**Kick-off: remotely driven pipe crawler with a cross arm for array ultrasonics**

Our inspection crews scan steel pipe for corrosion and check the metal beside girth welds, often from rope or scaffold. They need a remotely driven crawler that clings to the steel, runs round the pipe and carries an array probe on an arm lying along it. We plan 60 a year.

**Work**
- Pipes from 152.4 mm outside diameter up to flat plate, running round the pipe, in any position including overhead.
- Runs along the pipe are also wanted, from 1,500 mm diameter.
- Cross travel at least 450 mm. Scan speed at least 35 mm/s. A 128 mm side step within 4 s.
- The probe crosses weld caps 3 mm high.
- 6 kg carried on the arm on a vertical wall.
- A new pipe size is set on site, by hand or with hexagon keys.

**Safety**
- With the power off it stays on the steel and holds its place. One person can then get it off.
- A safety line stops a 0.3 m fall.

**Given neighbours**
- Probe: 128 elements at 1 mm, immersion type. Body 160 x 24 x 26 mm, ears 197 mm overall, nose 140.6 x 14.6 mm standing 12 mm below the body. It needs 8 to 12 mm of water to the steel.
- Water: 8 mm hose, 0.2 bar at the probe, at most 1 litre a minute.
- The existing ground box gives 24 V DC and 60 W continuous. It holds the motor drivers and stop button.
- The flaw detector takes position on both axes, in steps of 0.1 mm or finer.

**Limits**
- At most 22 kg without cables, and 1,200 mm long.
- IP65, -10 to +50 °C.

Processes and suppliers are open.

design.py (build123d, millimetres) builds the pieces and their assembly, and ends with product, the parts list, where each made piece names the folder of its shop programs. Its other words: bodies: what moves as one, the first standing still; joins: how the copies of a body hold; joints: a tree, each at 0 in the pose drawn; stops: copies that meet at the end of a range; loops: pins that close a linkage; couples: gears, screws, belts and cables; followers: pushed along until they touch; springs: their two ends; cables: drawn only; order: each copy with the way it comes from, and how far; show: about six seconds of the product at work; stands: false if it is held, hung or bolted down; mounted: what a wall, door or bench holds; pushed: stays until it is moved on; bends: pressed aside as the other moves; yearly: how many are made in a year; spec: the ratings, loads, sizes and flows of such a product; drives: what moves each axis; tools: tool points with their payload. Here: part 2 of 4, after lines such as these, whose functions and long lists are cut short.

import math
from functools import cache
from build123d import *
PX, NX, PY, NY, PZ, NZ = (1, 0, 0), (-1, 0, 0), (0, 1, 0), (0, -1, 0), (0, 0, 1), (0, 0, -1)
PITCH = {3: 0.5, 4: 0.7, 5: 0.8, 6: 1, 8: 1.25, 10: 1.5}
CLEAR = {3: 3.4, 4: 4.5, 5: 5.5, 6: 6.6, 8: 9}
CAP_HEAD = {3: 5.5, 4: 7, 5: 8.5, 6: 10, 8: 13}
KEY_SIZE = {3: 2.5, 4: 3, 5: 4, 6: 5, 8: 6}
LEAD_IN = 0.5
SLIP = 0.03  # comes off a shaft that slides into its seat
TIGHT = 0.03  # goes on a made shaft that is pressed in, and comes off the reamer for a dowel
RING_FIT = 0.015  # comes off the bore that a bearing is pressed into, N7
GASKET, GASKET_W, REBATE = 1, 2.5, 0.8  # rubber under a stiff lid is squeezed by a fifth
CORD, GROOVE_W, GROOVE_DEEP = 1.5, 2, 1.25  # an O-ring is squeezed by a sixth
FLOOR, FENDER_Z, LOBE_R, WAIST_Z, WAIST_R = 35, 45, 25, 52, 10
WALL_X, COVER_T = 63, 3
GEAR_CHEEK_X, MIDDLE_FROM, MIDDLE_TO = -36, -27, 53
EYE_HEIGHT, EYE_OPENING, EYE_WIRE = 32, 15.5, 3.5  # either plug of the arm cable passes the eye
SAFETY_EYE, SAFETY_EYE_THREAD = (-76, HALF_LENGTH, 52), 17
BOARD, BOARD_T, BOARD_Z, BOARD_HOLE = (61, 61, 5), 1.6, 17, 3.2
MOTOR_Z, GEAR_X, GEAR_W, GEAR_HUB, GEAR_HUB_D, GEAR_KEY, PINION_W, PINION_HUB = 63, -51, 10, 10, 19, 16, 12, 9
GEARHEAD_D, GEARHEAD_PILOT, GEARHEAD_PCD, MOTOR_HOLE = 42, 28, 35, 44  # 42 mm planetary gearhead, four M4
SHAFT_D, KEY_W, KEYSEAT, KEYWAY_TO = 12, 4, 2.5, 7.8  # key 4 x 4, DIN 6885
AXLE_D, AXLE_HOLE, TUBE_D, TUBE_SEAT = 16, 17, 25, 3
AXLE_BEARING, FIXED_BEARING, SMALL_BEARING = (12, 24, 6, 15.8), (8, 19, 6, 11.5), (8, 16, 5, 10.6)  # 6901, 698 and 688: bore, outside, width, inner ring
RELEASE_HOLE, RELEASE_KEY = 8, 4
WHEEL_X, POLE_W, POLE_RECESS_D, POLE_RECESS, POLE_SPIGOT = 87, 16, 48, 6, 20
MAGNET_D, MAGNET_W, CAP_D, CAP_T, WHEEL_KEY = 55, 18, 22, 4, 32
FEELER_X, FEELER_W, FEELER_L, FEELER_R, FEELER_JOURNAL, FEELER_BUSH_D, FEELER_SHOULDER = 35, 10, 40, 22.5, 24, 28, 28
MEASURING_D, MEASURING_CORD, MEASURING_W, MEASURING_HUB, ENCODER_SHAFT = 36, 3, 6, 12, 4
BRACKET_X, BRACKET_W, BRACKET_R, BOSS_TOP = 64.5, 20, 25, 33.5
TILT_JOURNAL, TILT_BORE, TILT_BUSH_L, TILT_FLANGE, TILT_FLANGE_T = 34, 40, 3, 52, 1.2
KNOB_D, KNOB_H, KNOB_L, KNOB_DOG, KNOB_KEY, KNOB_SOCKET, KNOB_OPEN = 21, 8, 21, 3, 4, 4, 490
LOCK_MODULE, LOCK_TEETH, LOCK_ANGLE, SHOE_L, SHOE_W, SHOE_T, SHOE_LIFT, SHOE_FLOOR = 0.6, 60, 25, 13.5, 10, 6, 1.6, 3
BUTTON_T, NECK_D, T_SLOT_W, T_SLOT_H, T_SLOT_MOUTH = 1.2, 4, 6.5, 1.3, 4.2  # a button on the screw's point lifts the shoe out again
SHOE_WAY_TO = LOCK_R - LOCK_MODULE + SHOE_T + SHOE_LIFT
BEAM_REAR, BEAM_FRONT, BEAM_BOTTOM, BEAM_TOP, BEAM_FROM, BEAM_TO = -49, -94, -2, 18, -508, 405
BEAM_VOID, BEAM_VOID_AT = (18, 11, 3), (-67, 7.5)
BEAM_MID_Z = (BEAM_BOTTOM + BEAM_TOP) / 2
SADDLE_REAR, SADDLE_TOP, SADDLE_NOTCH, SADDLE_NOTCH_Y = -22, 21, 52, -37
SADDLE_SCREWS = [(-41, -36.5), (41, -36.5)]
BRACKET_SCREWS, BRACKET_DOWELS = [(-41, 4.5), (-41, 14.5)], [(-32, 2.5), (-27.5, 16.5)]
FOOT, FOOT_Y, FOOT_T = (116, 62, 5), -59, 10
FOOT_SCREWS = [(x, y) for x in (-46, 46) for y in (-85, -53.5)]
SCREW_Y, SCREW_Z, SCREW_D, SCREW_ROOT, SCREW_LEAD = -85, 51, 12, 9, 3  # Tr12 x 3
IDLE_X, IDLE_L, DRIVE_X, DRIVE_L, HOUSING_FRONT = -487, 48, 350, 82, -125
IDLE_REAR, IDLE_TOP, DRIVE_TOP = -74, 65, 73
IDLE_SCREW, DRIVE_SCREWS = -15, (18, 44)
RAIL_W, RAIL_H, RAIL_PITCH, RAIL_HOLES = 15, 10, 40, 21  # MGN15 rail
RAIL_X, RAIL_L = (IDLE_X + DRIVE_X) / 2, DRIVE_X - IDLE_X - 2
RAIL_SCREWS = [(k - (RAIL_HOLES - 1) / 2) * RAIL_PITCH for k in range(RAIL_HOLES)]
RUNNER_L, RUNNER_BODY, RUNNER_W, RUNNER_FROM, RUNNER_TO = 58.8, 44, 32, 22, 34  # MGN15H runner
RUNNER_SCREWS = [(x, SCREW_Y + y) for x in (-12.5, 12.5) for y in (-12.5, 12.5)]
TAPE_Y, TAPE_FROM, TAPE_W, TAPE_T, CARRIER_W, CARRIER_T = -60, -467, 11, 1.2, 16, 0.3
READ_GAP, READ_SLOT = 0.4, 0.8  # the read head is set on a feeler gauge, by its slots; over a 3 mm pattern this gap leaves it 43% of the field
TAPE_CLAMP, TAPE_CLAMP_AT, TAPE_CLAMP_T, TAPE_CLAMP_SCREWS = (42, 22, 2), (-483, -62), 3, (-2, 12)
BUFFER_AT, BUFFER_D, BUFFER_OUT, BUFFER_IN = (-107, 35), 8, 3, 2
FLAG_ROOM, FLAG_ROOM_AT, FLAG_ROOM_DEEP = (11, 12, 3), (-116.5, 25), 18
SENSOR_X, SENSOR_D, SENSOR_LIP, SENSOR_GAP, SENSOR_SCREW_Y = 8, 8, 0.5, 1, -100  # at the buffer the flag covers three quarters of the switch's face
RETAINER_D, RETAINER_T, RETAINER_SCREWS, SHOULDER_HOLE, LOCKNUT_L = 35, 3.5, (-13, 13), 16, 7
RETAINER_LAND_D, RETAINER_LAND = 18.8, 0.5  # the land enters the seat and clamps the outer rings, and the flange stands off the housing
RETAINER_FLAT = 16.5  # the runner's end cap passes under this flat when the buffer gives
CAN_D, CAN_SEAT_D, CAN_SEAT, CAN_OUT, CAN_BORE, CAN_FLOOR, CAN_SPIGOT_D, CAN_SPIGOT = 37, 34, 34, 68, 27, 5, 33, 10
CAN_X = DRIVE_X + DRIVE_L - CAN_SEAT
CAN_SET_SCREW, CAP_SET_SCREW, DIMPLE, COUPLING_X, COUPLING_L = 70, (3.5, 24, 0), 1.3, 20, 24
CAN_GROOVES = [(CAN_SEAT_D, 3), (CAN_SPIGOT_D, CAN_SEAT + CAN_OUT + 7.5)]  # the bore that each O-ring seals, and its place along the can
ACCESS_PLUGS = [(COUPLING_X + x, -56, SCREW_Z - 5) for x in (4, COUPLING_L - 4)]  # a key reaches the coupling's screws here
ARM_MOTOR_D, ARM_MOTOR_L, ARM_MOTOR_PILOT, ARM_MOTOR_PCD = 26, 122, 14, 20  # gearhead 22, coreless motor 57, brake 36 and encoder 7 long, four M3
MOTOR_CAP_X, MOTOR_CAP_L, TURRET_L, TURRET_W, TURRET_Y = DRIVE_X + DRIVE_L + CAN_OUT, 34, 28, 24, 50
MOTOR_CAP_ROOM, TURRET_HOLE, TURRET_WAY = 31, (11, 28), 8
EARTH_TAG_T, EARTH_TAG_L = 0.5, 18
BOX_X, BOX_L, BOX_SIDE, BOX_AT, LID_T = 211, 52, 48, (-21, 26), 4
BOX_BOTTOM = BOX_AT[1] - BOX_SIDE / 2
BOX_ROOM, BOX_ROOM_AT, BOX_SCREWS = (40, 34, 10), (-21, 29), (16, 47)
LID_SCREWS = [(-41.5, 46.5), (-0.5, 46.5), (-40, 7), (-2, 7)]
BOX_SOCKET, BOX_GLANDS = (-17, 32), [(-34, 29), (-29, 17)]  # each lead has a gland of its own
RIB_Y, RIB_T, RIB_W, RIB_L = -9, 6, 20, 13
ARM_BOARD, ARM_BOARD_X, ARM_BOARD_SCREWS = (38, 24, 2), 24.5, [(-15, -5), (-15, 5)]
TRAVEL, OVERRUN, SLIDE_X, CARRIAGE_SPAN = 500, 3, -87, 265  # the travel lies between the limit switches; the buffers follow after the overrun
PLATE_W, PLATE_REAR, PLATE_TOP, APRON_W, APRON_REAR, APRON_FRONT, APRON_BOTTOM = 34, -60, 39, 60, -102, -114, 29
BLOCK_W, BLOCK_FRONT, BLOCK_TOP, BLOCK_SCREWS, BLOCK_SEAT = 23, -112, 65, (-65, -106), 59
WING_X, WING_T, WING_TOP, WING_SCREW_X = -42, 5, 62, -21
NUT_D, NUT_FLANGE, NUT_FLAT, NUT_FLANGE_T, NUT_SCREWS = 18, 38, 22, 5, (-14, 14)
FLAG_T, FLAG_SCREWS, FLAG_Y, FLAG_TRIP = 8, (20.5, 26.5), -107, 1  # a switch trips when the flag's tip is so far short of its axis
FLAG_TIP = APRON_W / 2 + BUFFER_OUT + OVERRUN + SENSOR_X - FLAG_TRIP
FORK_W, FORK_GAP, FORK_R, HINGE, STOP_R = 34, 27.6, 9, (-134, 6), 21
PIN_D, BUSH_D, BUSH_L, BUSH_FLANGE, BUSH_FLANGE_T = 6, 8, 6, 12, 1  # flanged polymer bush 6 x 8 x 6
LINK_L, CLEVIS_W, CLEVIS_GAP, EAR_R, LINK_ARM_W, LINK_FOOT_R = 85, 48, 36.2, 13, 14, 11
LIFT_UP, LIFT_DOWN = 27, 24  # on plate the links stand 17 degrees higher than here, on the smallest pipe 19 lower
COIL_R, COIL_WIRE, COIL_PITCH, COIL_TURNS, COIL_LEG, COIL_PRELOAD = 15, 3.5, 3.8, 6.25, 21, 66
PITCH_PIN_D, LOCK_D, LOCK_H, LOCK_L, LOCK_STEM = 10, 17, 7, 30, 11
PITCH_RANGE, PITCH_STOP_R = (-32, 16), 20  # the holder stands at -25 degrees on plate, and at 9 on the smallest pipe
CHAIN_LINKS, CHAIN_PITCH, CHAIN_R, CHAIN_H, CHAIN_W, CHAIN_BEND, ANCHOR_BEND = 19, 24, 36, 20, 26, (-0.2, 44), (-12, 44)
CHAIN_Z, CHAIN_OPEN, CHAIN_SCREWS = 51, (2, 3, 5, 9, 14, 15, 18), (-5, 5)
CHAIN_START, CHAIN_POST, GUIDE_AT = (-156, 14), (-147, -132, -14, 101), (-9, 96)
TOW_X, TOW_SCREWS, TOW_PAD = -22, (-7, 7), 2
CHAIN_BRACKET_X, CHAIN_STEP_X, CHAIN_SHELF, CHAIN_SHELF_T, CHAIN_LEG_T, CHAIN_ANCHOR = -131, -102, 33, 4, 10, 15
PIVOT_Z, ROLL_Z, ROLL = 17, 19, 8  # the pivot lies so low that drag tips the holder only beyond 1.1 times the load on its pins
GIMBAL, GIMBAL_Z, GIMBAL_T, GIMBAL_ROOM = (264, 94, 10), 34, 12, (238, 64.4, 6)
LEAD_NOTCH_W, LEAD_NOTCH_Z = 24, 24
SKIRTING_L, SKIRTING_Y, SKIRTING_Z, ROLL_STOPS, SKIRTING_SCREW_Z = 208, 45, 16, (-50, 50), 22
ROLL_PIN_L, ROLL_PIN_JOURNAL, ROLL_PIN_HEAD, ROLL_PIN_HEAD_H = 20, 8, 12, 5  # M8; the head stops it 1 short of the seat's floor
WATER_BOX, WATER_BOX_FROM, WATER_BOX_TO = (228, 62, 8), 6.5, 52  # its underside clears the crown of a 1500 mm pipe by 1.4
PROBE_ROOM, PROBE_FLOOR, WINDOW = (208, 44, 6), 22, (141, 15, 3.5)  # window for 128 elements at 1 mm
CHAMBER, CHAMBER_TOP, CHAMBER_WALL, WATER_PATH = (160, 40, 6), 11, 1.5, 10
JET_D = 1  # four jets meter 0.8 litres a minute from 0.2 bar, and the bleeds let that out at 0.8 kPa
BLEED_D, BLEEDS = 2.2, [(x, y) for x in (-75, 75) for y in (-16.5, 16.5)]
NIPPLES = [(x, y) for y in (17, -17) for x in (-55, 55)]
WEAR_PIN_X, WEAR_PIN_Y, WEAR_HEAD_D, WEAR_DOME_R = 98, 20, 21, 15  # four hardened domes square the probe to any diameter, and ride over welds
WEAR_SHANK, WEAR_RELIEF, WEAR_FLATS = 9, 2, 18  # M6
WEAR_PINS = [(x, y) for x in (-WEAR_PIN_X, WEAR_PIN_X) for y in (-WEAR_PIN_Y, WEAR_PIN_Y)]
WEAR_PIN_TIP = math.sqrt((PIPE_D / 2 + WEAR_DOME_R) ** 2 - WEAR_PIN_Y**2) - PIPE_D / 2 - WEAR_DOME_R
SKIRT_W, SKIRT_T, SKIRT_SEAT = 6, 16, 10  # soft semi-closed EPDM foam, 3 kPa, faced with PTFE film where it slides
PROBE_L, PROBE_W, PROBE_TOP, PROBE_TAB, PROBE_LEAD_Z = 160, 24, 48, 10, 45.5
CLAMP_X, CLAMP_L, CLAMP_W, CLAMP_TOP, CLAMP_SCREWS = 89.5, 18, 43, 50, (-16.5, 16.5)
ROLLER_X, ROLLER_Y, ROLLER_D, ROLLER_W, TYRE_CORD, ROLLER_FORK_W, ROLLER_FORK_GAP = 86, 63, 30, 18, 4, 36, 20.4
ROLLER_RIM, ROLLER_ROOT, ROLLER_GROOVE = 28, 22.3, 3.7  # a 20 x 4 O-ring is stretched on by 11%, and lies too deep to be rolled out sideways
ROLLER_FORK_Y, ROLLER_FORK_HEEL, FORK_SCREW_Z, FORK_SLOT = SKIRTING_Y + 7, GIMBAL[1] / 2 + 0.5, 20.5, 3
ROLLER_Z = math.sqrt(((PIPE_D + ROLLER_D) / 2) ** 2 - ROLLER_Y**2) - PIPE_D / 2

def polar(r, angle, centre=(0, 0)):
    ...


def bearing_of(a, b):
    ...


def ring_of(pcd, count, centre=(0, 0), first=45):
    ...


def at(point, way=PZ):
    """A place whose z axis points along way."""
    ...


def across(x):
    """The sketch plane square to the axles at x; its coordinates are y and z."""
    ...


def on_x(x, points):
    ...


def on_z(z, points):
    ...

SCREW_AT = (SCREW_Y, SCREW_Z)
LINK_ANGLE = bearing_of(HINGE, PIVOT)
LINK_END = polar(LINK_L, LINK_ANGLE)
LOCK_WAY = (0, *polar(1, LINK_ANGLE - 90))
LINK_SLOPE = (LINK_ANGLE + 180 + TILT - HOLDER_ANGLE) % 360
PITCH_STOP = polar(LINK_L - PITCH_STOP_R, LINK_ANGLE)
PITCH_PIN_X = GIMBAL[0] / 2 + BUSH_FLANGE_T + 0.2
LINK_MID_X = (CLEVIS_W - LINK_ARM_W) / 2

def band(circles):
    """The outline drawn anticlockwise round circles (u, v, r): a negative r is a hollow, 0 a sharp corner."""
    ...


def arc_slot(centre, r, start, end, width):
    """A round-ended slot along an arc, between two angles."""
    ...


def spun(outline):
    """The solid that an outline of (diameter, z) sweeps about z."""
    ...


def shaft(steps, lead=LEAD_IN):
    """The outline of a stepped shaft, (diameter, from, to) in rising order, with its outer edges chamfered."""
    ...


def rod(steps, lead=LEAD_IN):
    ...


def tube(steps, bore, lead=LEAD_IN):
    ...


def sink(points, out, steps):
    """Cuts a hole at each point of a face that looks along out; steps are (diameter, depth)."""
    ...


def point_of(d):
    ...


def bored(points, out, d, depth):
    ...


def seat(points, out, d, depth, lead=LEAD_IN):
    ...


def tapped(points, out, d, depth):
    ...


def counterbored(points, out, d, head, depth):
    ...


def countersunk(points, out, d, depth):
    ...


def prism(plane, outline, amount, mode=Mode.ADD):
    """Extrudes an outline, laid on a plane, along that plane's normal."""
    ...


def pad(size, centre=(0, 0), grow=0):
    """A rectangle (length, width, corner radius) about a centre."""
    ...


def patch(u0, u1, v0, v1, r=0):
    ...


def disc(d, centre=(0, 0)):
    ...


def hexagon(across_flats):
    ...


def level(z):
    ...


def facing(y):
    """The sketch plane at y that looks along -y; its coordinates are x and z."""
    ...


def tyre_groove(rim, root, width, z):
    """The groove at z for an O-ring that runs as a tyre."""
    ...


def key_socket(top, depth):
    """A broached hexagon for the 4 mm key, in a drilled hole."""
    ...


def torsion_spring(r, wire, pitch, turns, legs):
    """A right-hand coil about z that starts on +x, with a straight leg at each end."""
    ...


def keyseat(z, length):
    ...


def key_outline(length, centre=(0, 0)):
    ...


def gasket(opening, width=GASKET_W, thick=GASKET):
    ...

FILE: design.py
# Arm


@cache
def make_arm_bracket():
    boss = [(y, BOSS_TOP - 3, 3) for y in (7.5, -7.5)]
    outline = band([(0, 0, BRACKET_R), *boss, (-24, SADDLE_TOP + 6, -6), (BEAM_REAR + 2, SADDLE_TOP - 2, 2), (BEAM_REAR + 2, BEAM_BOTTOM + 2, 2), (-31, BEAM_BOTTOM - 6, -6)])
    with BuildPart() as bracket:
        prism(across(0), outline, BRACKET_W)
        seat([(BRACKET_W, 0, 0)], PX, TILT_BORE, BRACKET_W, 0.3)
        seat([(0, 0, 0)], NX, TILT_BORE, 1, 0.3)
        prism(across(0), pad((SHOE_W + 0.1, SHOE_WAY_TO, 0), (0, SHOE_WAY_TO / 2)), BRACKET_W, Mode.SUBTRACT)  # the shoe slides here
        bored(on_x(BRACKET_W, BRACKET_SCREWS), PX, CLEAR[5], BRACKET_W)
        seat(on_x(BRACKET_W, BRACKET_DOWELS), PX, 5 + SLIP, BRACKET_W, 0.3)
        seat(on_x(0, BRACKET_DOWELS), NX, 5 + SLIP, 1, 0.3)
        bored([(BRACKET_W / 2, 0, BOSS_TOP)], PZ, 8, BOSS_TOP - SHOE_WAY_TO)
    return bracket.part


SHOE_GAPS, SHOE_PITCH = 5, math.pi * LOCK_MODULE


@cache
def make_lock_shoe():
    """A short rack with its pitch line on z = 0; it hangs on the thumb screw by a T-slot, between the bushes."""
    half = lambda z: SHOE_PITCH / 4 - z * math.tan(math.radians(LOCK_ANGLE))
    tips, roots = -LOCK_MODULE, 1.25 * LOCK_MODULE
    with BuildPart() as shoe:
        prism(level(tips), pad((SHOE_L, SHOE_W, 0)), SHOE_T)
        for y in ((k - (SHOE_GAPS - 1) / 2) * SHOE_PITCH for k in range(SHOE_GAPS)):
            prism(across(-SHOE_L / 2), band([(y - half(tips), tips, 0), (y + half(tips), tips, 0), (y + half(roots), roots, 0), (y - half(roots), roots, 0)]), SHOE_L, Mode.SUBTRACT)
        for width, high in ((T_SLOT_W, T_SLOT_H), (T_SLOT_MOUTH, SHOE_T)):
            prism(level(SHOE_FLOOR), band([(0, 0, width / 2), (SHOE_L, 0, width / 2)]), high, Mode.SUBTRACT)
    return shoe.part


def thumb_screw(d, length, head_d, head_h, dog, stem=0):
    """A knurled screw whose dog point stands on z = 0; a plain stem may lift the head."""
    core, under = d - 1.6 * PITCH[d], length - head_h
    shank = [(0, 0), (core, 0), (core, dog), (d, dog + 0.8 * PITCH[d]), (d, under - stem - 3), (core, under - stem - 3), (core, under - stem)]
    with BuildPart() as screw:
        add(spun([*shank, *([(2 * d, under - stem), (2 * d, under)] if stem else []), (head_d - 2, under), (head_d, under + 1), (head_d, length - 1), (head_d - 2, length), (0, length)]))
    return screw.part


@cache
def make_thumb_screw():
    with BuildPart() as screw:
        add(thumb_screw(8, KNOB_L, KNOB_D, KNOB_H, KNOB_DOG))
        prism(level(BUTTON_T), disc(8) - disc(NECK_D), KNOB_DOG - BUTTON_T, Mode.SUBTRACT)
        key_socket(KNOB_L, KNOB_SOCKET)
    return screw.part


@cache
def make_saddle():
    with BuildPart() as saddle:
        prism(across(-BRACKET_X), patch(BEAM_REAR, SADDLE_REAR, BEAM_BOTTOM, SADDLE_TOP), 2 * BRACKET_X)
        prism(across(-BRACKET_X), disc(2 * LOBE_R + 4), 2 * BRACKET_X, Mode.SUBTRACT)  # clears the cheeks
        prism(level(BEAM_BOTTOM), patch(-SADDLE_NOTCH / 2, SADDLE_NOTCH / 2, SADDLE_NOTCH_Y, 0, 3), SADDLE_TOP - BEAM_BOTTOM, Mode.SUBTRACT)
        counterbored(on_z(SADDLE_TOP, SADDLE_SCREWS), PZ, 8, 8, SADDLE_TOP - BEAM_BOTTOM)
        for side in (-1, 1):
            tapped(on_x(side * BRACKET_X, BRACKET_SCREWS), (side, 0, 0), 5, 11.5)
            seat(on_x(side * BRACKET_X, BRACKET_DOWELS), (side, 0, 0), 5 - TIGHT, 8.5, 0.3)
    return saddle.part


@cache
def make_beam_foot():
    with BuildPart() as foot:
        prism(level(0), pad(FOOT, (0, FOOT_Y)), FOOT_T)
        bored(on_z(FOOT_T, SADDLE_SCREWS), PZ, 8, FOOT_T)
        counterbored(on_z(0, FOOT_SCREWS), NZ, 4, 4.4, FOOT_T)
    return foot.part


RAIL_TAPS = [(RAIL_X + x, SCREW_Y, BEAM_TOP) for x in RAIL_SCREWS]
TAPE_CLAMP_TAPS = [(TAPE_CLAMP_AT[0] + x, TAPE_CLAMP_AT[1], BEAM_TOP) for x in TAPE_CLAMP_SCREWS]
HOUSING_TAPS = [(x, BEAM_FRONT, BEAM_MID_Z) for x in (IDLE_X + IDLE_SCREW, *(DRIVE_X + x for x in DRIVE_SCREWS))]
BOX_HOLES = [(BOX_X + x, BEAM_FRONT, BEAM_MID_Z) for x in BOX_SCREWS]


@cache
def make_beam():
    with BuildPart() as beam:
        prism(across(BEAM_FROM), patch(BEAM_FRONT, BEAM_REAR, BEAM_BOTTOM, BEAM_TOP, 1), BEAM_TO - BEAM_FROM)
        prism(across(BEAM_FROM), pad(BEAM_VOID, BEAM_VOID_AT), BEAM_TO - BEAM_FROM, Mode.SUBTRACT)
        tapped(RAIL_TAPS, PZ, 3, 8)
        bored(TAPE_CLAMP_TAPS, PZ, 4, 7)
        tapped(on_z(BEAM_BOTTOM, FOOT_SCREWS), NZ, 4, 8)
        tapped(HOUSING_TAPS, NY, 5, 9)
        countersunk(BOX_HOLES, NY, 4, BEAM_REAR - BEAM_FRONT)
    return beam.part


@cache
def make_tape_clamp():
    with BuildPart() as clamp:
        prism(level(0), pad(TAPE_CLAMP), TAPE_CLAMP_T)
        prism(level(0), patch(TAPE_FROM - TAPE_CLAMP_AT[0], TAPE_CLAMP[0], -TAPE_CLAMP[1], TAPE_CLAMP[1]), TAPE_T + CARRIER_T, Mode.SUBTRACT)
        bored([(x, 0, 0) for x in TAPE_CLAMP_SCREWS], NZ, CLEAR[4], TAPE_CLAMP_T)
    return clamp.part


SENSOR_Y = FLAG_ROOM_AT[0] + FLAG_ROOM[0] / 2


def end_of_travel(side):
    """The buffer's seat, the room that a flag runs into, and the bore for its switch, which is pushed up to a lip and nipped from below."""
    seat([(0, *BUFFER_AT)], (-side, 0, 0), BUFFER_D + 0.1, BUFFER_IN, 0.3)
    prism(across(0), pad(FLAG_ROOM, FLAG_ROOM_AT), side * FLAG_ROOM_DEEP, Mode.SUBTRACT)
    lip = -SENSOR_Y - SENSOR_LIP
    sink([(side * SENSOR_X, 0, FLAG_ROOM_AT[1])], PY, [(9.5, 0), (9.5, lip - 16), (SENSOR_D + 0.1, lip - 16), (SENSOR_D + 0.1, lip), (SENSOR_D - 1, lip), (SENSOR_D - 1, lip + 1)])
    sink([(side * SENSOR_X, SENSOR_SCREW_Y, BEAM_BOTTOM)], NZ, [(CLEAR[4], 0), (CLEAR[4], 15), (3, 15), (3, FLAG_ROOM_AT[1] - BEAM_BOTTOM)])


@cache
def make_idle_housing():
    outline = band([(HOUSING_FRONT + 2, BEAM_BOTTOM + 2, 2), (IDLE_REAR - 2, BEAM_BOTTOM + 2, 2), (IDLE_REAR - 8, IDLE_TOP - 8, 8), (HOUSING_FRONT + 22, IDLE_TOP - 22, 22)])
    with BuildPart() as housing:
        prism(across(0), outline, -IDLE_L)
        prism(level(BEAM_TOP), patch(BEAM_FROM - IDLE_X - 4, 10, BEAM_FRONT, 0, 3.5), BEAM_BOTTOM - BEAM_TOP, Mode.SUBTRACT)
        prism(level(BEAM_BOTTOM), patch(4 - IDLE_L, -29, HOUSING_FRONT + 5, IDLE_REAR - 4, 6), 45, Mode.SUBTRACT)  # lightening
        seat([(0, *SCREW_AT)], PX, SMALL_BEARING[1] - RING_FIT, SMALL_BEARING[2] + 1)
        bored([(0, *SCREW_AT)], PX, 12, 10)
        end_of_travel(-1)
        counterbored([(IDLE_SCREW, HOUSING_FRONT, BEAM_MID_Z)], NY, 5, 13, BEAM_FRONT - HOUSING_FRONT)
    return housing.part


@cache
def make_drive_housing():
    outline = band([(HOUSING_FRONT + 2, BEAM_BOTTOM + 2, 2), (-41, BEAM_BOTTOM + 2, 2), (-62, 43, 12), (-82, DRIVE_TOP - 12, 12), (-102, DRIVE_TOP - 12, 12), (HOUSING_FRONT + 12, 46, 12)])
    with BuildPart() as housing:
        prism(across(0), outline, DRIVE_L)
        prism(across(0), patch(BEAM_FRONT, BEAM_REAR + 0.2, BEAM_BOTTOM, BEAM_TOP), DRIVE_L, Mode.SUBTRACT)
        seat([(0, *SCREW_AT)], NX, FIXED_BEARING[1], 2 * FIXED_BEARING[2])
        bored([(0, *SCREW_AT)], NX, SHOULDER_HOLE, 16)  # the locknut passes, already tight on the screw
        seat([(DRIVE_L, *SCREW_AT)], PX, CAN_SEAT_D, CAN_SEAT + 0.5, 1)  # bored from its own side: the bellows coupling takes the 0.05 that this costs
        bored([(DRIVE_L, *SCREW_AT)], PX, 30, DRIVE_L - 14)  # room for locknut and coupling
        tapped([(0, SCREW_Y + y, SCREW_Z) for y in RETAINER_SCREWS], NX, 3, 6.5)
        end_of_travel(1)
        counterbored([(x, HOUSING_FRONT, BEAM_MID_Z) for x in DRIVE_SCREWS], NY, 5, 13, BEAM_FRONT - HOUSING_FRONT)
        bored(ACCESS_PLUGS, PY, 6, 20)
        bored(ACCESS_PLUGS, NY, 7, 12)
        bored([(CAN_SET_SCREW, SCREW_Y, BEAM_TOP)], NZ, 4, 20)
    return housing.part


@cache
def make_bearing_retainer():
    with BuildPart() as retainer:
        prism(level(RETAINER_LAND), disc(RETAINER_D), RETAINER_T - RETAINER_LAND)
        prism(level(0), patch(-RETAINER_D, RETAINER_D, RETAINER_FLAT, RETAINER_D), RETAINER_T, Mode.SUBTRACT)
        prism(level(0), disc(RETAINER_LAND_D), RETAINER_LAND)
        bored([(0, 0, RETAINER_T)], PZ, SHOULDER_HOLE, RETAINER_T)
        countersunk([(x, 0, RETAINER_T) for x in RETAINER_SCREWS], PZ, 3, RETAINER_T)
    return retainer.part


CAN_DIMPLES = [((0, -CAN_SEAT_D / 2, DRIVE_X + CAN_SET_SCREW - CAN_X), NY, 4.2), ((CAN_SPIGOT_D / 2, 0, CAN_SEAT + CAN_OUT + CAP_SET_SCREW[0]), PX, 3.2)]


@cache
def make_motor_can():
    """O-rings seal it radially at both ends; inboard of each, a set screw stands in a hole and keeps it from turning or pulling out."""
    mouth = CAN_SEAT + CAN_OUT + CAN_SPIGOT
    with BuildPart() as can:
        add(rod([(CAN_SEAT_D - SLIP, 0, CAN_SEAT), (CAN_D, CAN_SEAT, CAN_SEAT + CAN_OUT), (CAN_SPIGOT_D - SLIP, CAN_SEAT + CAN_OUT, mouth)], 0.3))
        seat([(0, 0, mouth)], PZ, CAN_BORE, mouth - CAN_FLOOR, 0.3)
        bored([(0, 0, 0)], NZ, ARM_MOTOR_PILOT, CAN_FLOOR)
        bored(on_z(0, ring_of(ARM_MOTOR_PCD, 4)), NZ, CLEAR[3], CAN_FLOOR)
        for d, z in CAN_GROOVES:
            prism(level(z - GROOVE_W / 2), disc(CAN_D) - disc(d - 2 * GROOVE_DEEP), GROOVE_W, Mode.SUBTRACT)
        for point, out, d in CAN_DIMPLES:
            bored([point], out, d, DIMPLE)
    return can.part


@cache
def make_motor_cap():
    half = TURRET_W / 2
    turret = band([(0, 0, CAN_D / 2), (18, -half - 8.5, -8.5), (TURRET_Y - 2, 2 - half, 2), (TURRET_Y - 2, half - 2, 2), (18, half + 8.5, -8.5)])
    with BuildPart() as cap:
        prism(across(0), turret, TURRET_L)
        prism(across(TURRET_L), disc(CAN_D), MOTOR_CAP_L - TURRET_L)
        seat([(0, 0, 0)], NX, CAN_SPIGOT_D, CAN_SPIGOT + 0.5, 0.8)
        bored([CAP_SET_SCREW], PY, 3, 10)
        bored([CAP_SET_SCREW], NY, CLEAR[3], TURRET_Y)
        bored([(0, 0, 0)], NX, MOTOR_CAP_ROOM, MOTOR_CAP_L - 3)
        wide, deep = TURRET_HOLE
        sink([(TURRET_L / 2, TURRET_Y, 0)], PY, [(12, 0), (12, 12), (wide, 12), (wide, deep), (TURRET_WAY, deep + point_of(wide - TURRET_WAY)), (TURRET_WAY, TURRET_Y - 8)])  # M12 x 1 for a size 1 socket
    return cap.part


@cache
def make_chain_bracket():
    inner, post_y = -BRACKET_X - BRACKET_W, CHAIN_START[1] - CHAIN_H / 2
    post_from, post_to, post_front, post_top = CHAIN_POST
    shelf = band([(CHAIN_BRACKET_X + 5, BEAM_REAR + 5, 5), (inner, BEAM_REAR, 0), (inner, -18, 0), (CHAIN_STEP_X + 3.5, -14.5, -3.5), (CHAIN_STEP_X, post_y, 0), (post_from, post_y, 0),
                  (post_from, post_front, 0), (CHAIN_BRACKET_X - 10, post_front - 10, -10)])
    with BuildPart() as bracket:
        prism(level(CHAIN_SHELF), shelf, CHAIN_SHELF_T)
        prism(level(BEAM_BOTTOM), patch(inner - CHAIN_LEG_T, inner, BEAM_REAR, -34), CHAIN_SHELF - BEAM_BOTTOM)
        prism(level(CHAIN_SHELF), patch(post_from, post_to, post_front, post_y), post_top - CHAIN_SHELF)
        bored(on_x(inner, BRACKET_SCREWS), PX, CLEAR[5], CHAIN_LEG_T)
        tapped([(CHAIN_START[0] + CHAIN_ANCHOR, post_y, CHAIN_Z + z) for z in CHAIN_SCREWS], PY, 3, 7)
        tapped([(post_to, *GUIDE_AT)], PX, 3, 7)
    return bracket.part


@cache
def make_encoder_box():
    front, rear, top = BOX_AT[0] - BOX_SIDE / 2, BOX_AT[0] + BOX_SIDE / 2, BOX_BOTTOM + BOX_SIDE
    outline = band([(BEAM_REAR, BOX_BOTTOM, 0), (rear - 1.5, BOX_BOTTOM + 1.5, 1.5), (rear - 1.5, top - 1.5, 1.5), (front + 1.5, top - 1.5, 1.5), (front, BEAM_TOP - 1.5, 0), (BEAM_REAR, BEAM_TOP - 1.5, 0)])
    with BuildPart() as box:
        prism(across(0), outline, BOX_L)
        prism(across(0), pad(BOX_ROOM, BOX_ROOM_AT), BOX_L - 4, Mode.SUBTRACT)
        prism(across(0), pad(BOX_ROOM, BOX_ROOM_AT, GASKET_W), REBATE, Mode.SUBTRACT)
        tapped(on_x(0, LID_SCREWS), NX, 3, 7.5)
        tapped([(x, BEAM_REAR, BEAM_MID_Z) for x in BOX_SCREWS], NY, 4, 7)
        bored(on_x(BOX_L, BOX_GLANDS), PX, 8, 4)
    return box.part


RIB_TAPS = [(RIB_Y, BOX_ROOM_AT[1] + z, LID_T + ARM_BOARD_X + x) for x, z in ARM_BOARD_SCREWS]


@cache
def make_encoder_lid():
    """The board sits on a rib inside, and comes out with the lid, so that its plugs are made in the open."""
    with BuildPart() as lid:
        prism(level(0), pad((BOX_SIDE, BOX_SIDE, 1.5), BOX_AT), LID_T)
        prism(level(LID_T), pad((RIB_T, RIB_W, 1), (RIB_Y + RIB_T / 2, BOX_ROOM_AT[1])), RIB_L)
        bored(RIB_TAPS, NX, 3, RIB_T)
        bored(on_z(0, LID_SCREWS), NZ, CLEAR[3], LID_T)
        bored([(*BOX_SOCKET, 0)], NZ, 12, LID_T)  # M12 x 1 for a size 1 socket
        bored(on_z(0, BOX_GLANDS), NZ, 8, LID_T)
    return lid.part


@cache
def make_arm_board():
    with BuildPart() as board:
        prism(level(0), pad(ARM_BOARD), BOARD_T)
        bored(on_z(BOARD_T, ARM_BOARD_SCREWS), PZ, BOARD_HOLE, BOARD_T)
    return board.part


@cache
def make_lid_gasket():
    return gasket(BOX_ROOM)


# Carriages and links

COIL_X, COIL_OUTSIDE = COIL_TURNS * COIL_PITCH / 2, COIL_R + COIL_WIRE / 2
FORK_LEDGE, FORK_ROOT = HINGE[0] + COIL_OUTSIDE, HINGE[0] + COIL_OUTSIDE + 1  # the spring's leg lies on the ledge, and its coil clears the root
STOP_SET_SCREW = (0, HINGE[0] + STOP_R, HINGE[1] - FORK_R)


@cache
def make_carriage_plate():
    """The link's pin is pressed into the fork; its stop pin slides in, and a set screw holds it."""
    under = HINGE[1] - FORK_R
    fork = band([(*HINGE, FORK_R), (APRON_REAR, under, 0), (APRON_REAR, APRON_BOTTOM, 0), (FORK_LEDGE, APRON_BOTTOM, 0), (FORK_LEDGE - 5.5, HINGE[1] + FORK_R + 5.5, -5.5)])
    half = [(APRON_W / 2, APRON_FRONT, 0), (APRON_W / 2, APRON_REAR, 0), (PLATE_W / 2 + 3.2, APRON_REAR + 3.2, -3.2), (PLATE_W / 2, PLATE_REAR, 0)]
    with BuildPart() as plate:
        prism(level(APRON_BOTTOM), band([*half, *((-x, y, r) for x, y, r in half[::-1])]), PLATE_TOP - APRON_BOTTOM)
        prism(level(APRON_BOTTOM), patch(-APRON_W, APRON_W, APRON_REAR, 0), RUNNER_TO - APRON_BOTTOM, Mode.SUBTRACT)
        prism(across(-FORK_W / 2), fork, FORK_W)
        prism(facing(FORK_LEDGE), patch(-FORK_GAP / 2, FORK_GAP / 2, under, APRON_BOTTOM), 2 * COIL_OUTSIDE, Mode.SUBTRACT)
        prism(facing(FORK_ROOT), patch(-FORK_GAP / 2, FORK_GAP / 2, under - 10, HINGE[1] + 14, 5.5), 1, Mode.SUBTRACT)
        for y, d in ((HINGE[0], PIN_D - TIGHT), (HINGE[0] + STOP_R, 4 + SLIP)):
            seat([(FORK_W / 2, y, HINGE[1])], PX, d, FORK_W, 0.3)
        bored([STOP_SET_SCREW], NZ, 3, FORK_R)
        countersunk(on_z(PLATE_TOP, RUNNER_SCREWS), PZ, 3, PLATE_TOP - RUNNER_TO)
        tapped([(0, y, PLATE_TOP) for y in BLOCK_SCREWS], PZ, 4, 8)
        bored([(side * x, FLAG_Y, APRON_BOTTOM) for side in (-1, 1) for x in FLAG_SCREWS], NZ, 3, PLATE_TOP - APRON_BOTTOM)
    return plate.part


@cache
def make_nut_block():
    outline = band([(BLOCK_FRONT, PLATE_TOP, 0), (PLATE_REAR, PLATE_TOP, 0), (PLATE_REAR - 1, BLOCK_TOP - 1, 1), (BLOCK_FRONT + 10, BLOCK_TOP - 10, 10)])
    with BuildPart() as block:
        prism(across(-BLOCK_W / 2), outline, BLOCK_W)
        prism(across(WING_X), patch(PLATE_REAR - WING_T, PLATE_REAR, PLATE_TOP, WING_TOP), -WING_X - BLOCK_W / 2)
        seat([(BLOCK_W / 2, *SCREW_AT)], PX, NUT_D, BLOCK_W)
        tapped([(BLOCK_W / 2, SCREW_Y + y, SCREW_Z) for y in NUT_SCREWS], PX, 4, 8.5)
        counterbored([(0, y, BLOCK_TOP) for y in BLOCK_SCREWS], PZ, 4, BLOCK_TOP - BLOCK_SEAT, BLOCK_TOP - PLATE_TOP)
        bored([(WING_SCREW_X, PLATE_REAR, CHAIN_Z + z) for z in CHAIN_SCREWS], PY, 3, WING_T)
        tapped([(x, PLATE_REAR, CHAIN_Z) for x in TOW_SCREWS], PY, 3, 5.5)
    return block.part


@cache
def make_flag():
    near, heel = SENSOR_Y + SENSOR_LIP - SENSOR_GAP - FLAG_Y, FORK_W / 2 + 0.5
    far, side = near - 9, APRON_W / 2
    outline = band([(heel + 1, 3.5, 1), (heel + 1, -4, 1), (side - 5, -7, -2), (side - 2, far + 1, 1), (FLAG_TIP - 1, far + 1, 1), (FLAG_TIP - 1, near - 1, 1), (side + 2, near + 2, -2), (side - 1, 3.5, 1)])
    with BuildPart() as flag:
        prism(level(0), outline, FLAG_T)
        bored([(x, 0, 0) for x in FLAG_SCREWS], NZ, CLEAR[3], FLAG_T)
    return flag.part


WEB_TOP, WEB_FRONT, WEB_REAR, WEB_BOTTOM = -COIL_OUTSIDE, -21, -12, -23

@cache
def make_right_link():
    low, high = (polar(STOP_R - 1, angle) for angle in (-LIFT_DOWN - 12, LIFT_UP + 12))  # horns either side of the stop pin
    ear = band([(*low, 3.5), (*high, 3.5), (0, 0, EAR_R), (WEB_FRONT, WEB_TOP, 0), (WEB_FRONT, WEB_BOTTOM, 0), (WEB_REAR, WEB_BOTTOM, 0)])
    arm = band([(WEB_FRONT + 6.5, WEB_BOTTOM + 2, 6), (*LINK_END, LINK_FOOT_R)])
    gap_x = CLEVIS_GAP / 2
    with BuildPart() as link:
        prism(across(-CLEVIS_W / 2), ear, CLEVIS_W)
        prism(across(CLEVIS_W / 2), arm, -LINK_ARM_W)
        prism(level(WEB_TOP), patch(-gap_x, gap_x, WEB_FRONT, 2 * STOP_R), 2 * STOP_R, Mode.SUBTRACT)
        prism(level(WEB_TOP), patch(-gap_x, gap_x, WEB_REAR, 2 * STOP_R, 6), WEB_BOTTOM - WEB_TOP - 16, Mode.SUBTRACT)
        prism(across(-CLEVIS_W / 2), arc_slot((0, 0), STOP_R, -LIFT_DOWN + 0.3, LIFT_UP - 0.3, 4.2), CLEVIS_W, Mode.SUBTRACT)
        bored([(CLEVIS_W / 2, 0, 0)], PX, BUSH_D, CLEVIS_W)
        for side in (-1, 1):
            seat([(side * CLEVIS_W / 2, 0, 0)], (side, 0, 0), BUSH_D, 1, 0.3)
        bored([(CLEVIS_W / 2, *PITCH_STOP)], PX, 4, LINK_ARM_W)
        seat([(CLEVIS_W / 2, *LINK_END)], PX, PITCH_PIN_D, LINK_ARM_W)
        bored([(LINK_MID_X, *polar(LINK_FOOT_R + 1, LINK_ANGLE - 90, LINK_END))], LOCK_WAY, 4, LINK_FOOT_R)
    return link.part


@cache
def make_left_link():
    with BuildPart() as link:
        add(make_right_link())
        mirror(about=Plane.YZ, mode=Mode.REPLACE)
    return link.part


@cache
def make_link_spring():
    """It goes in slack, with the link swung back under the beam; the link is then swung up, and the stop pin pushed in to keep it wound."""
    with BuildPart() as spring:
        torsion_spring(COIL_R, COIL_WIRE, COIL_PITCH, COIL_TURNS, (COIL_LEG, COIL_LEG))
    return spring.part


@cache
def make_spring_sleeve():
    with BuildPart() as sleeve:
        add(tube([(2 * COIL_R - COIL_WIRE - 2, 0, FORK_GAP - 0.4)], PIN_D + 0.1))
    return sleeve.part


@cache
def make_pitch_pin():
    with BuildPart() as pin:
        add(rod([(PIN_D - SLIP, -9, 0), (PITCH_PIN_D - SLIP, 0, (CARRIAGE_SPAN + CLEVIS_W) / 2 - PITCH_PIN_X + 1)]))
    return pin.part


@cache
def make_lock_screw():
    with BuildPart() as screw:
        add(thumb_screw(4, LOCK_L, LOCK_D, LOCK_H, 1, LOCK_STEM))
        sink([(0, 0, LOCK_L)], PZ, [(7, 0), (0, 3.5)])
    return screw.part


# Probe holder

SKIRTING_TAPS = [(x, SKIRTING_Y, SKIRTING_SCREW_Z) for x in ROLL_STOPS] + [(x, SKIRTING_Y, FORK_SCREW_Z) for x in (-ROLLER_X, ROLLER_X)]


@cache
def make_gimbal_frame():
    under, inside, half, end = GIMBAL_Z - GIMBAL_T / 2, GIMBAL_ROOM[1] / 2, SKIRTING_L / 2, (GIMBAL[0] - GIMBAL_ROOM[0]) / 2
    skirting = band([(-half, under, 0), (-half, SKIRTING_Z, 0), (-12, SKIRTING_Z - 3.5, -3.5), (0, ROLL_Z, 9), (12, SKIRTING_Z - 3.5, -3.5), (half, SKIRTING_Z, 0), (half, under, 0)])
    lug = band([(-26, under, 0), (-26, under - 6, 0), (0, PIVOT_Z, 9), (PITCH_STOP_R, PIVOT_Z - 3, 6), (PITCH_STOP_R + 6, under, 0)])
    stop_slot = arc_slot((0, PIVOT_Z), PITCH_STOP_R, LINK_SLOPE - PITCH_RANGE[1] + 0.6, LINK_SLOPE - PITCH_RANGE[0] - 0.6, 4.4)
    with BuildPart() as frame:
        prism(level(under), pad(GIMBAL), GIMBAL_T)
        prism(level(under), pad(GIMBAL_ROOM), GIMBAL_T, Mode.SUBTRACT)
        for side in (-1, 1):
            prism(facing(side * SKIRTING_Y), skirting, side * (SKIRTING_Y - inside))
            prism(across(side * GIMBAL[0] / 2), lug, -side * end)
            prism(across(side * GIMBAL[0] / 2), stop_slot, -side * 6.5, Mode.SUBTRACT)
            bored([(0, side * SKIRTING_Y, ROLL_Z)], (0, side, 0), 8, SKIRTING_Y - inside)
            seat([(side * GIMBAL[0] / 2, 0, PIVOT_Z)], (side, 0, 0), BUSH_D, end, 0.3)
        prism(level(LEAD_NOTCH_Z), patch(GIMBAL_ROOM[0] / 2, GIMBAL[0] / 2, -LEAD_NOTCH_W / 2, LEAD_NOTCH_W / 2), GIMBAL_Z, Mode.SUBTRACT)  # the probe's lead dips into it when the box rolls
        bored(SKIRTING_TAPS, PY, 4, SKIRTING_Y - inside)
    return frame.part


@cache
def make_roll_pin():
    """It screws into the gimbal frame, and comes out again to free the water box; its tip lies on z = 0."""
    top, relief = ROLL_PIN_L + ROLL_PIN_HEAD_H, ROLL_PIN_L - 2
    with BuildPart() as pin:
        add(rod([(PIN_D - SLIP, 0, ROLL_PIN_JOURNAL), (8, ROLL_PIN_JOURNAL, relief), (6.4, relief, ROLL_PIN_L), (ROLL_PIN_HEAD, ROLL_PIN_L, top)]))
        key_socket(top, ROLL_PIN_HEAD_H - 2)
    return pin.part


@cache
def make_water_box():
    wall = WATER_BOX[1] / 2
    with BuildPart() as box:
        prism(level(WATER_BOX_FROM), pad(WATER_BOX), WATER_BOX_TO - WATER_BOX_FROM)
        prism(level(PROBE_FLOOR), pad(PROBE_ROOM), WATER_BOX_TO, Mode.SUBTRACT)
        prism(level(PROBE_FLOOR), pad(WINDOW, grow=GASKET_W), -REBATE, Mode.SUBTRACT)
        prism(level(PROBE_FLOOR), pad(WINDOW), -PROBE_FLOOR, Mode.SUBTRACT)
        prism(level(CHAMBER_TOP), pad(CHAMBER, grow=-CHAMBER_WALL - 0.2), -CHAMBER_TOP, Mode.SUBTRACT)
        prism(level(SKIRT_SEAT), pad(CHAMBER, grow=SKIRT_W + 0.2) - pad(CHAMBER, grow=-0.2), -SKIRT_SEAT, Mode.SUBTRACT)  # the groove backs the skirt on both sides
        bored(on_z(PROBE_FLOOR, BLEEDS), PZ, BLEED_D, PROBE_FLOOR - CHAMBER_TOP)
        prism(level(PROBE_LEAD_Z - 6.5), patch(CLAMP_X, WATER_BOX[0], -7, 7), WATER_BOX_TO, Mode.SUBTRACT)  # the probe's lead leaves here
        tapped(on_z(PROBE_FLOOR, NIPPLES), PZ, 5, 6.5)
        bored(on_z(CHAMBER_TOP, NIPPLES), NZ, JET_D, 3)
        tapped([(side * CLAMP_X, y, PROBE_FLOOR) for side in (-1, 1) for y in CLAMP_SCREWS], PZ, 4, 8)
        tapped(on_z(WATER_BOX_FROM, WEAR_PINS), NZ, 6, WEAR_SHANK + 1.5)
        for side in (-1, 1):
            seat([(0, side * wall, ROLL_Z)], (0, side, 0), BUSH_D, 7, 0.3)
        for x in ROLL_STOPS:
            stop = (x, SKIRTING_SCREW_Z)
            angle = bearing_of((0, ROLL_Z), stop)
            prism(facing(wall), arc_slot((0, ROLL_Z), math.dist((0, ROLL_Z), stop), angle - ROLL + 0.2, angle + ROLL - 0.2, 4.4), 7, Mode.SUBTRACT)
    return box.part


def wear_pin_blank():
    tip = WEAR_PIN_TIP - WATER_BOX_FROM
    with BuildPart() as blank:
        with BuildSketch(Plane.XZ):
            with BuildLine():
                rim = (WEAR_HEAD_D / 2, tip + WEAR_DOME_R - math.sqrt(WEAR_DOME_R**2 - WEAR_HEAD_D**2 / 4))
                TangentArc((0, tip), rim, tangent=(1, 0))
                Polyline(rim, (WEAR_HEAD_D / 2, 0), (0, 0), (0, tip))
            make_face()
        revolve(axis=Axis.Z)
        add(spun([(0, 0), (4.6, 0), (4.6, WEAR_RELIEF), (6, WEAR_RELIEF), (6, WEAR_SHANK - LEAD_IN), (6 - 2 * LEAD_IN, WEAR_SHANK), (0, WEAR_SHANK)]))
    return blank.part


@cache
def make_wear_pin():
    """It screws in up to its shoulder, on z = 0, and is changed with a spanner."""
    with BuildPart() as pin:
        add(wear_pin_blank())
        prism(level(-WEAR_DOME_R), hexagon(WEAR_FLATS), 2 * WEAR_DOME_R, Mode.INTERSECT)
    return pin.part


@cache
def make_probe_gasket():
    return gasket(WINDOW)


@cache
def make_probe_clamp():
    with BuildPart() as clamp:
        prism(level(PROBE_FLOOR), pad((CLAMP_L, CLAMP_W, 2)), CLAMP_TOP - PROBE_FLOOR)
        prism(level(PROBE_FLOOR), pad((2 * CLAMP_L, PROBE_W + 0.2, 0)), PROBE_TAB, Mode.SUBTRACT)
        prism(level(PROBE_LEAD_Z - 5.5), pad((2 * CLAMP_L, 12, 0)), CLAMP_TOP, Mode.SUBTRACT)
        counterbored([(0, y, CLAMP_TOP) for y in CLAMP_SCREWS], PZ, 4, 4.5, CLAMP_TOP - PROBE_FLOOR)
    return clamp.part


@cache
def make_skirt():
    with BuildPart() as skirt:
        prism(level(0), pad(CHAMBER, grow=SKIRT_W), SKIRT_T)
        prism(level(0), pad(CHAMBER), SKIRT_T, Mode.SUBTRACT)
    return skirt.part


@cache
def make_roller_fork():
    """Its slot sets the roller down on DN200 to DN250; on larger pipes and on plate it is turned over on its screw, which lifts the roller clear."""
    top, gap = GIMBAL_Z - GIMBAL_T / 2, ROLLER_FORK_GAP / 2
    outline = band([(ROLLER_Y, ROLLER_Z, 8), (ROLLER_FORK_Y + 1, top - 3, 3), (SKIRTING_Y, top, 0), (SKIRTING_Y, SKIRTING_Z, 0), (ROLLER_FORK_HEEL, SKIRTING_Z - 5.5, -5.5)])
    with BuildPart() as fork:
        prism(across(-ROLLER_FORK_W / 2), outline, ROLLER_FORK_W)
        prism(facing(ROLLER_FORK_Y), patch(-gap, gap, -top, 2 * top), -ROLLER_D, Mode.SUBTRACT)
        prism(facing(ROLLER_FORK_Y), patch(-gap, gap, -top, SKIRTING_Z, 3.5), ROLLER_D, Mode.SUBTRACT)
        seat([(ROLLER_FORK_W / 2, ROLLER_Y, ROLLER_Z)], PX, PIN_D - TIGHT, ROLLER_FORK_W)
        prism(facing(ROLLER_FORK_Y), band([(0, FORK_SCREW_Z + z, CLEAR[4] / 2) for z in (0, FORK_SLOT)]), ROLLER_FORK_Y - SKIRTING_Y, Mode.SUBTRACT)
    return fork.part


@cache
def make_roller():
    with BuildPart() as roller:
        add(tube([(ROLLER_RIM, -ROLLER_W / 2, ROLLER_W / 2)], BUSH_D, 0.3))
        tyre_groove(ROLLER_RIM, ROLLER_ROOT, ROLLER_GROOVE, 0)
    return roller.part


# Bought parts


def solid_of(*solids):
    with BuildPart() as part:
        add(list(solids))
    return part.part


def with_socket(body, top, key, depth):
    with BuildPart() as screw:
        add(body)
        prism(level(top), hexagon(key), -depth, Mode.SUBTRACT)
    return screw.part


@cache
def make_cap_screw(d, length):
    head = CAP_HEAD[d]
    return with_socket(spun([(0, -length), (0.78 * d, -length), (d, 0.11 * d - length), (d, 0), (head, 0), (head, 0.9 * d), (0.9 * head, d), (0, d)]), d, KEY_SIZE[d], 0.55 * d)


@cache
def make_button_screw(d, length):
    head, high = 1.9 * d, 0.55 * d
    return with_socket(spun([(0, -length), (0.78 * d, -length), (d, 0.11 * d - length), (d, 0), (head, 0), (head, 0.15 * high), (0.75 * head, 0.7 * high), (0.45 * head, high), (0, high)]), high, 0.65 * d, 0.35 * d)


@cache
def make_flat_screw(d, length):
    return with_socket(spun([(0, -length), (0.8 * d, -length), (d, 0.1 * d - length), (d, -0.62 * d), (2.24 * d, 0), (0, 0)]), 0, 0.62 * d, 0.4 * d)


@cache
def make_set_screw(d, length):
    return with_socket(spun([(0, -length), (0.78 * d, -length), (d, 0.11 * d - length), (d, 0), (0, 0)]), 0, d / 2, 0.6 * d)


@cache
def make_dowel(d, length):
    return solid_of(rod([(d, 0, length)], d / 10))


@cache
def make_inner_ring(size):
    return solid_of(tube([(size[3], 0, size[2])], size[0], 0))


@cache
def make_outer_ring(size):
    return solid_of(spun([*shaft([(size[1], 0, size[2])], 0.3), (size[3] + 0.5, size[2]), (size[3] + 0.5, 0)]))


@cache
def make_shaft_seal():
    return solid_of(spun([(18, 0), (AXLE_BEARING[1], 0), (AXLE_BEARING[1], 5), (18, 5), (AXLE_D - 0.2, 3), (AXLE_D - 0.2, 2)]))


@cache
def make_bush():
    return solid_of(tube([(BUSH_D, BUSH_FLANGE_T - BUSH_L, 0), (BUSH_FLANGE, 0, BUSH_FLANGE_T)], PIN_D + 0.05, 0.1))


@cache
def make_key(length):
    with BuildPart() as key:
        prism(across(0), key_outline(length), KEY_W)
    return key.part


@cache
def make_magnet():
    return solid_of(tube([(MAGNET_D, 0, MAGNET_W)], POLE_SPIGOT + 0.1))


@cache
def make_o_ring(outside, cord):
    with BuildPart() as ring:
        Torus((outside - cord) / 2, cord / 2)
    return ring.part


DRIVE_SHAFT = MIDDLE_FROM - GEAR_X + 0.5


@cache
def make_drive_motor():
    """Gearhead, brushless iron-core motor with Hall sensors, and brake with its sprung release; the shaft points along +z."""
    with BuildPart() as motor:
        add(rod([(30, -134, -130), (40, -130, -113), (38, -113, -111), (40, -111, -70), (GEARHEAD_D, -70, 0), (GEARHEAD_PILOT - SLIP, 0, 2)], 0.3))
        bored([(0, 0, 2)], PZ, 15.1, 22)
        bored(on_z(0, ring_of(GEARHEAD_PCD, 4)), PZ, 4, 10)
        prism(level(-134), hexagon(RELEASE_KEY), RELEASE_KEY, Mode.SUBTRACT)
    return motor.part


@cache
def make_release_plug():
    shank = RELEASE_HOLE + 0.2
    return solid_of(spun([(0, -COVER_T - 2), (shank - 1, -COVER_T - 2), (shank + 0.8, -COVER_T), (shank, -COVER_T), (shank, 0), (13, 0), (12, 1.5), (0, 1.5)]))


@cache
def make_drive_shaft():
    shoulder = DRIVE_SHAFT + 0.5 - PINION_W - PINION_HUB
    with BuildPart() as output:
        add(rod([(15, -19.9, shoulder), (SHAFT_D - 0.01, shoulder, DRIVE_SHAFT)], 0.3))
        keyseat(15, GEAR_KEY)
        bored([(0, 0, DRIVE_SHAFT)], PZ, 5, 12)
    return output.part


@cache
def make_arm_motor():
    with BuildPart() as motor:
        add(rod([(22, -ARM_MOTOR_L, -79), (ARM_MOTOR_D - 0.2, -79, -22), (ARM_MOTOR_D, -22, 0), (ARM_MOTOR_PILOT - SLIP, 0, 3)], 0.3))
        prism(level(-ARM_MOTOR_L), patch(10, 14.5, -4, 4), 4)  # keyed header
        bored([(0, 0, 3)], PZ, 6.1, 15)
        bored(on_z(0, ring_of(ARM_MOTOR_PCD, 4)), PZ, 3, 7)
    return motor.part


@cache
def make_arm_motor_shaft():
    return solid_of(rod([(6, -11.9, 21)], 0.3))


@cache
def make_coupling():
    with BuildPart() as coupling:
        add(tube([(19, 0, 8), (17, 8, COUPLING_L - 8), (19, COUPLING_L - 8, COUPLING_L)], 6, 0.3))
    return coupling.part


@cache
def make_locknut():
    with BuildPart() as nut:
        prism(level(2), hexagon(13), LOCKNUT_L - 2)
        prism(level(0), disc(FIXED_BEARING[3] - 0.2), 2)
        seat([(0, 0, 0)], NZ, 8, LOCKNUT_L, 0.3)
    return nut.part


THREAD_FROM, THREAD_TO = IDLE_X + 6, DRIVE_X - 6


@cache
def make_lead_screw():
    """Rolled Tr12 x 3 with machined ends; z is the arm's x."""
    journal, turns = SMALL_BEARING[0], round((THREAD_TO - THREAD_FROM) / SCREW_LEAD)
    idle_end = shaft([(journal - 0.01, IDLE_X - 8, IDLE_X + 1), (SCREW_ROOT, IDLE_X + 1, THREAD_FROM)], 0.1)[:-2]
    nose, tip = DRIVE_X + COUPLING_X - 0.5, DRIVE_X + COUPLING_X + COUPLING_L / 2 - 1
    driven_end = shaft([(10, THREAD_TO + 1, DRIVE_X), (journal, DRIVE_X, nose), (6, nose, tip)], 0.3)[1:]
    ridges = [(d, THREAD_FROM + (k + share) * SCREW_LEAD) for k in range(turns) for d, share in ((SCREW_ROOT, 0), (SCREW_D, 0.32), (SCREW_D, 0.68))]
    return solid_of(spun([(0, IDLE_X - 8), *idle_end, *ridges, (SCREW_ROOT, THREAD_TO), *driven_end, (0, tip)]))


@cache
def make_lead_nut():
    with BuildPart() as nut:
        prism(level(0), disc(NUT_FLANGE), NUT_FLANGE_T)
        prism(level(0), pad((NUT_FLANGE + 2, NUT_FLAT, 0)), NUT_FLANGE_T, Mode.INTERSECT)
        add(rod([(NUT_D - SLIP, 1 - BLOCK_W, 0)]))
        bored([(0, 0, NUT_FLANGE_T)], PZ, SCREW_D + 0.1, NUT_FLANGE_T + BLOCK_W)
        bored([(x, 0, NUT_FLANGE_T) for x in NUT_SCREWS], PZ, CLEAR[4], NUT_FLANGE_T)
    return nut.part


def rail_outline(play):
    half = [(RAIL_W / 2 + play, -play), (RAIL_W / 2 + play, 5.5 + play), (RAIL_W / 2 - 1.2 + play, 6.7 + play / 2), (RAIL_W / 2 - 1.2 + play, 7.3 - play / 2), (RAIL_W / 2 + play, 8.5 - play), (RAIL_W / 2 + play, RAIL_H + play)]
    return band([(y, z, 0) for y, z in half] + [(-y, z, 0) for y, z in half[::-1]])


@cache
def make_rail():
    with BuildPart() as rail:
        prism(across(-RAIL_L / 2), rail_outline(0), RAIL_L)
        counterbored([(x, 0, RAIL_H) for x in RAIL_SCREWS], PZ, 3, 4.5, RAIL_H)
    return rail.part


@cache
def make_runner():
    with BuildPart() as runner:
        prism(across(-RUNNER_BODY / 2), patch(-RUNNER_W / 2, RUNNER_W / 2, RUNNER_FROM - BEAM_TOP, RUNNER_TO - BEAM_TOP, 0.5), RUNNER_BODY)
        prism(across(-RUNNER_L), rail_outline(0.04), 2 * RUNNER_L, Mode.SUBTRACT)
        bored([(x, y - SCREW_Y, RUNNER_TO - BEAM_TOP) for x, y in RUNNER_SCREWS], PZ, 3, 4.5)
    return runner.part


@cache
def make_runner_cap():
    with BuildPart() as cap:
        prism(across(0), patch(0.3 - RUNNER_W / 2, RUNNER_W / 2 - 0.3, RUNNER_FROM - BEAM_TOP, RUNNER_TO - BEAM_TOP - 0.4, 1), (RUNNER_L - RUNNER_BODY) / 2)
        prism(across(0), rail_outline(0.1), RUNNER_L, Mode.SUBTRACT)
    return cap.part


@cache
def make_tape(width, thick):
    with BuildPart() as tape:
        prism(level(0), patch(TAPE_FROM + 1, DRIVE_X - 1, -width / 2, width / 2), thick)
    return tape.part


@cache
def make_read_head():
    with BuildPart() as head:
        prism(across(WING_X), patch(TAPE_Y - 6, TAPE_Y + 8, BEAM_TOP + CARRIER_T + TAPE_T + READ_GAP, PLATE_TOP - 1, 1), 24)
        prism(across(WING_X), patch(PLATE_REAR, PLATE_REAR + 4, PLATE_TOP - 2, WING_TOP), 26)
        for z in CHAIN_SCREWS:
            prism(facing(PLATE_REAR + 4), band([(WING_SCREW_X, CHAIN_Z + z + side * READ_SLOT, CLEAR[3] / 2) for side in (-1, 1)]), 4, Mode.SUBTRACT)
    return head.part


@cache
def make_buffer():
    return solid_of(rod([(BUFFER_D, -BUFFER_IN, BUFFER_OUT)]))


@cache
def make_proximity_switch():
    return solid_of(rod([(SENSOR_D, 0, 22), (6, 22, 26)], 0.2))


@cache
def make_encoder():
    with BuildPart() as encoder:
        add(rod([(18, -15, 0), (9, 0, FEELER_W)], 0.3))
        bored([(0, 0, FEELER_W)], PZ, 4.1, 18)
    return encoder.part


@cache
def make_encoder_shaft():
    return solid_of(rod([(ENCODER_SHAFT - 0.01, FEELER_W - 17.9, FEELER_W + 1 + 2 * MEASURING_W)], 0.3))


SIGNAL, TETHER, FEEDBACK, ARM_CABLE, MOTOR_CABLE = (9, (0,)), (15, (0, 120)), (15, (0, 90)), (12, (0, 60)), (12, (0, 120))
TETHER_ELBOW, ARM_ELBOW, OUTLET_L = (22, 45), (16, -90), 13


def outlet(high, turn):
    return Rot(0, 0, turn) * at((0, 0, high), PX)


@cache
def make_socket(kind, tail):
    """A panel socket; its hexagon lies on z = 0."""
    d, keys = kind
    with BuildPart() as socket:
        add(rod([(d, -tail, 1)], 0.3))
        prism(level(0), hexagon(d + 2), 2)
        bored([(0, 0, 2)], PZ, d - 3, 6)
        for key in keys:
            prism(level(2), Rot(0, 0, key) * patch(0, d / 2 - 0.7, -0.6, 0.6), -6, Mode.SUBTRACT)
    return socket.part


def plug_nose(kind):
    d, keys = kind
    add(rod([(d - 3, -4, 2)], 0.3))
    for key in keys:
        prism(level(2), Rot(0, 0, key) * patch(0, d / 2 - 0.8, -0.5, 0.5), -4)


@cache
def make_plug(kind, outside, length):
    grip = length / 2
    with BuildPart() as plug:
        add(rod([(outside, 2, grip), (outside - 2, grip, grip + 3), (outside, grip + 3, length - 6), (outside - 1.6, length - 6, length)], 0.4))
        plug_nose(kind)
    return plug.part


@cache
def make_elbow_plug(kind, outside, high, turn):
    """Its outlet stands high above the socket, and is turned about it."""
    grip = high / 2 + 2
    with BuildPart() as plug:
        add(rod([(outside, 2, grip), (outside - 1.5, grip, grip + 2), (outside, grip + 2, high + outside / 2 - 0.5)], 0.8))
        add(outlet(high, turn) * rod([(outside - 4, 0, OUTLET_L)]))
        plug_nose(kind)
    return plug.part


@cache
def make_earth_tag():
    with BuildPart() as tag:
        prism(level(0), band([(0, 0, 8.5), (EARTH_TAG_L - 6, 0, 2)]), EARTH_TAG_T)
        add(at((EARTH_TAG_L - 8, 0, 2.3), PX) * rod([(4.2, 0, 8)], 0.3))
        bored([(0, 0, 0)], NZ, 12.2, EARTH_TAG_T)
    return tag.part


@cache
def make_boot(d, cable, length):
    return solid_of(spun([(cable, 0), (d, 0), (d, length / 3), (cable + 1.5, length), (cable, length)]))


@cache
def make_gland():
    with BuildPart() as gland:
        add(rod([(8, -5, 0), (9, 0, 14)], 0.4))
        for z, high in ((0, 3), (5, 6)):
            prism(level(z), hexagon(11), high)
        bored([(0, 0, 14)], PZ, 4, 19)
    return gland.part


@cache
def make_eye_bolt():
    r = (EYE_OPENING + EYE_WIRE) / 2
    with BuildPart() as bolt:
        add(rod([(6, -6, 0), (11, 0, 3), (6, 3, EYE_HEIGHT - r + 0.5)]))
        with Locations((0, 0, EYE_HEIGHT)):
            Torus(r, EYE_WIRE / 2, rotation=(90, 0, 0))
    return bolt.part


@cache
def make_safety_eye():
    with BuildPart() as eye:  # DIN 580 M10
        add(spun([(0, -SAFETY_EYE_THREAD), (8, -SAFETY_EYE_THREAD), (10, 1 - SAFETY_EYE_THREAD), (10, 0), (25, 0), (25, 3), (16, 8), (0, 8)]))
        with Locations((0, 0, 22.7)):
            Torus(17.5, 5, rotation=(90, 0, 0))
    return eye.part
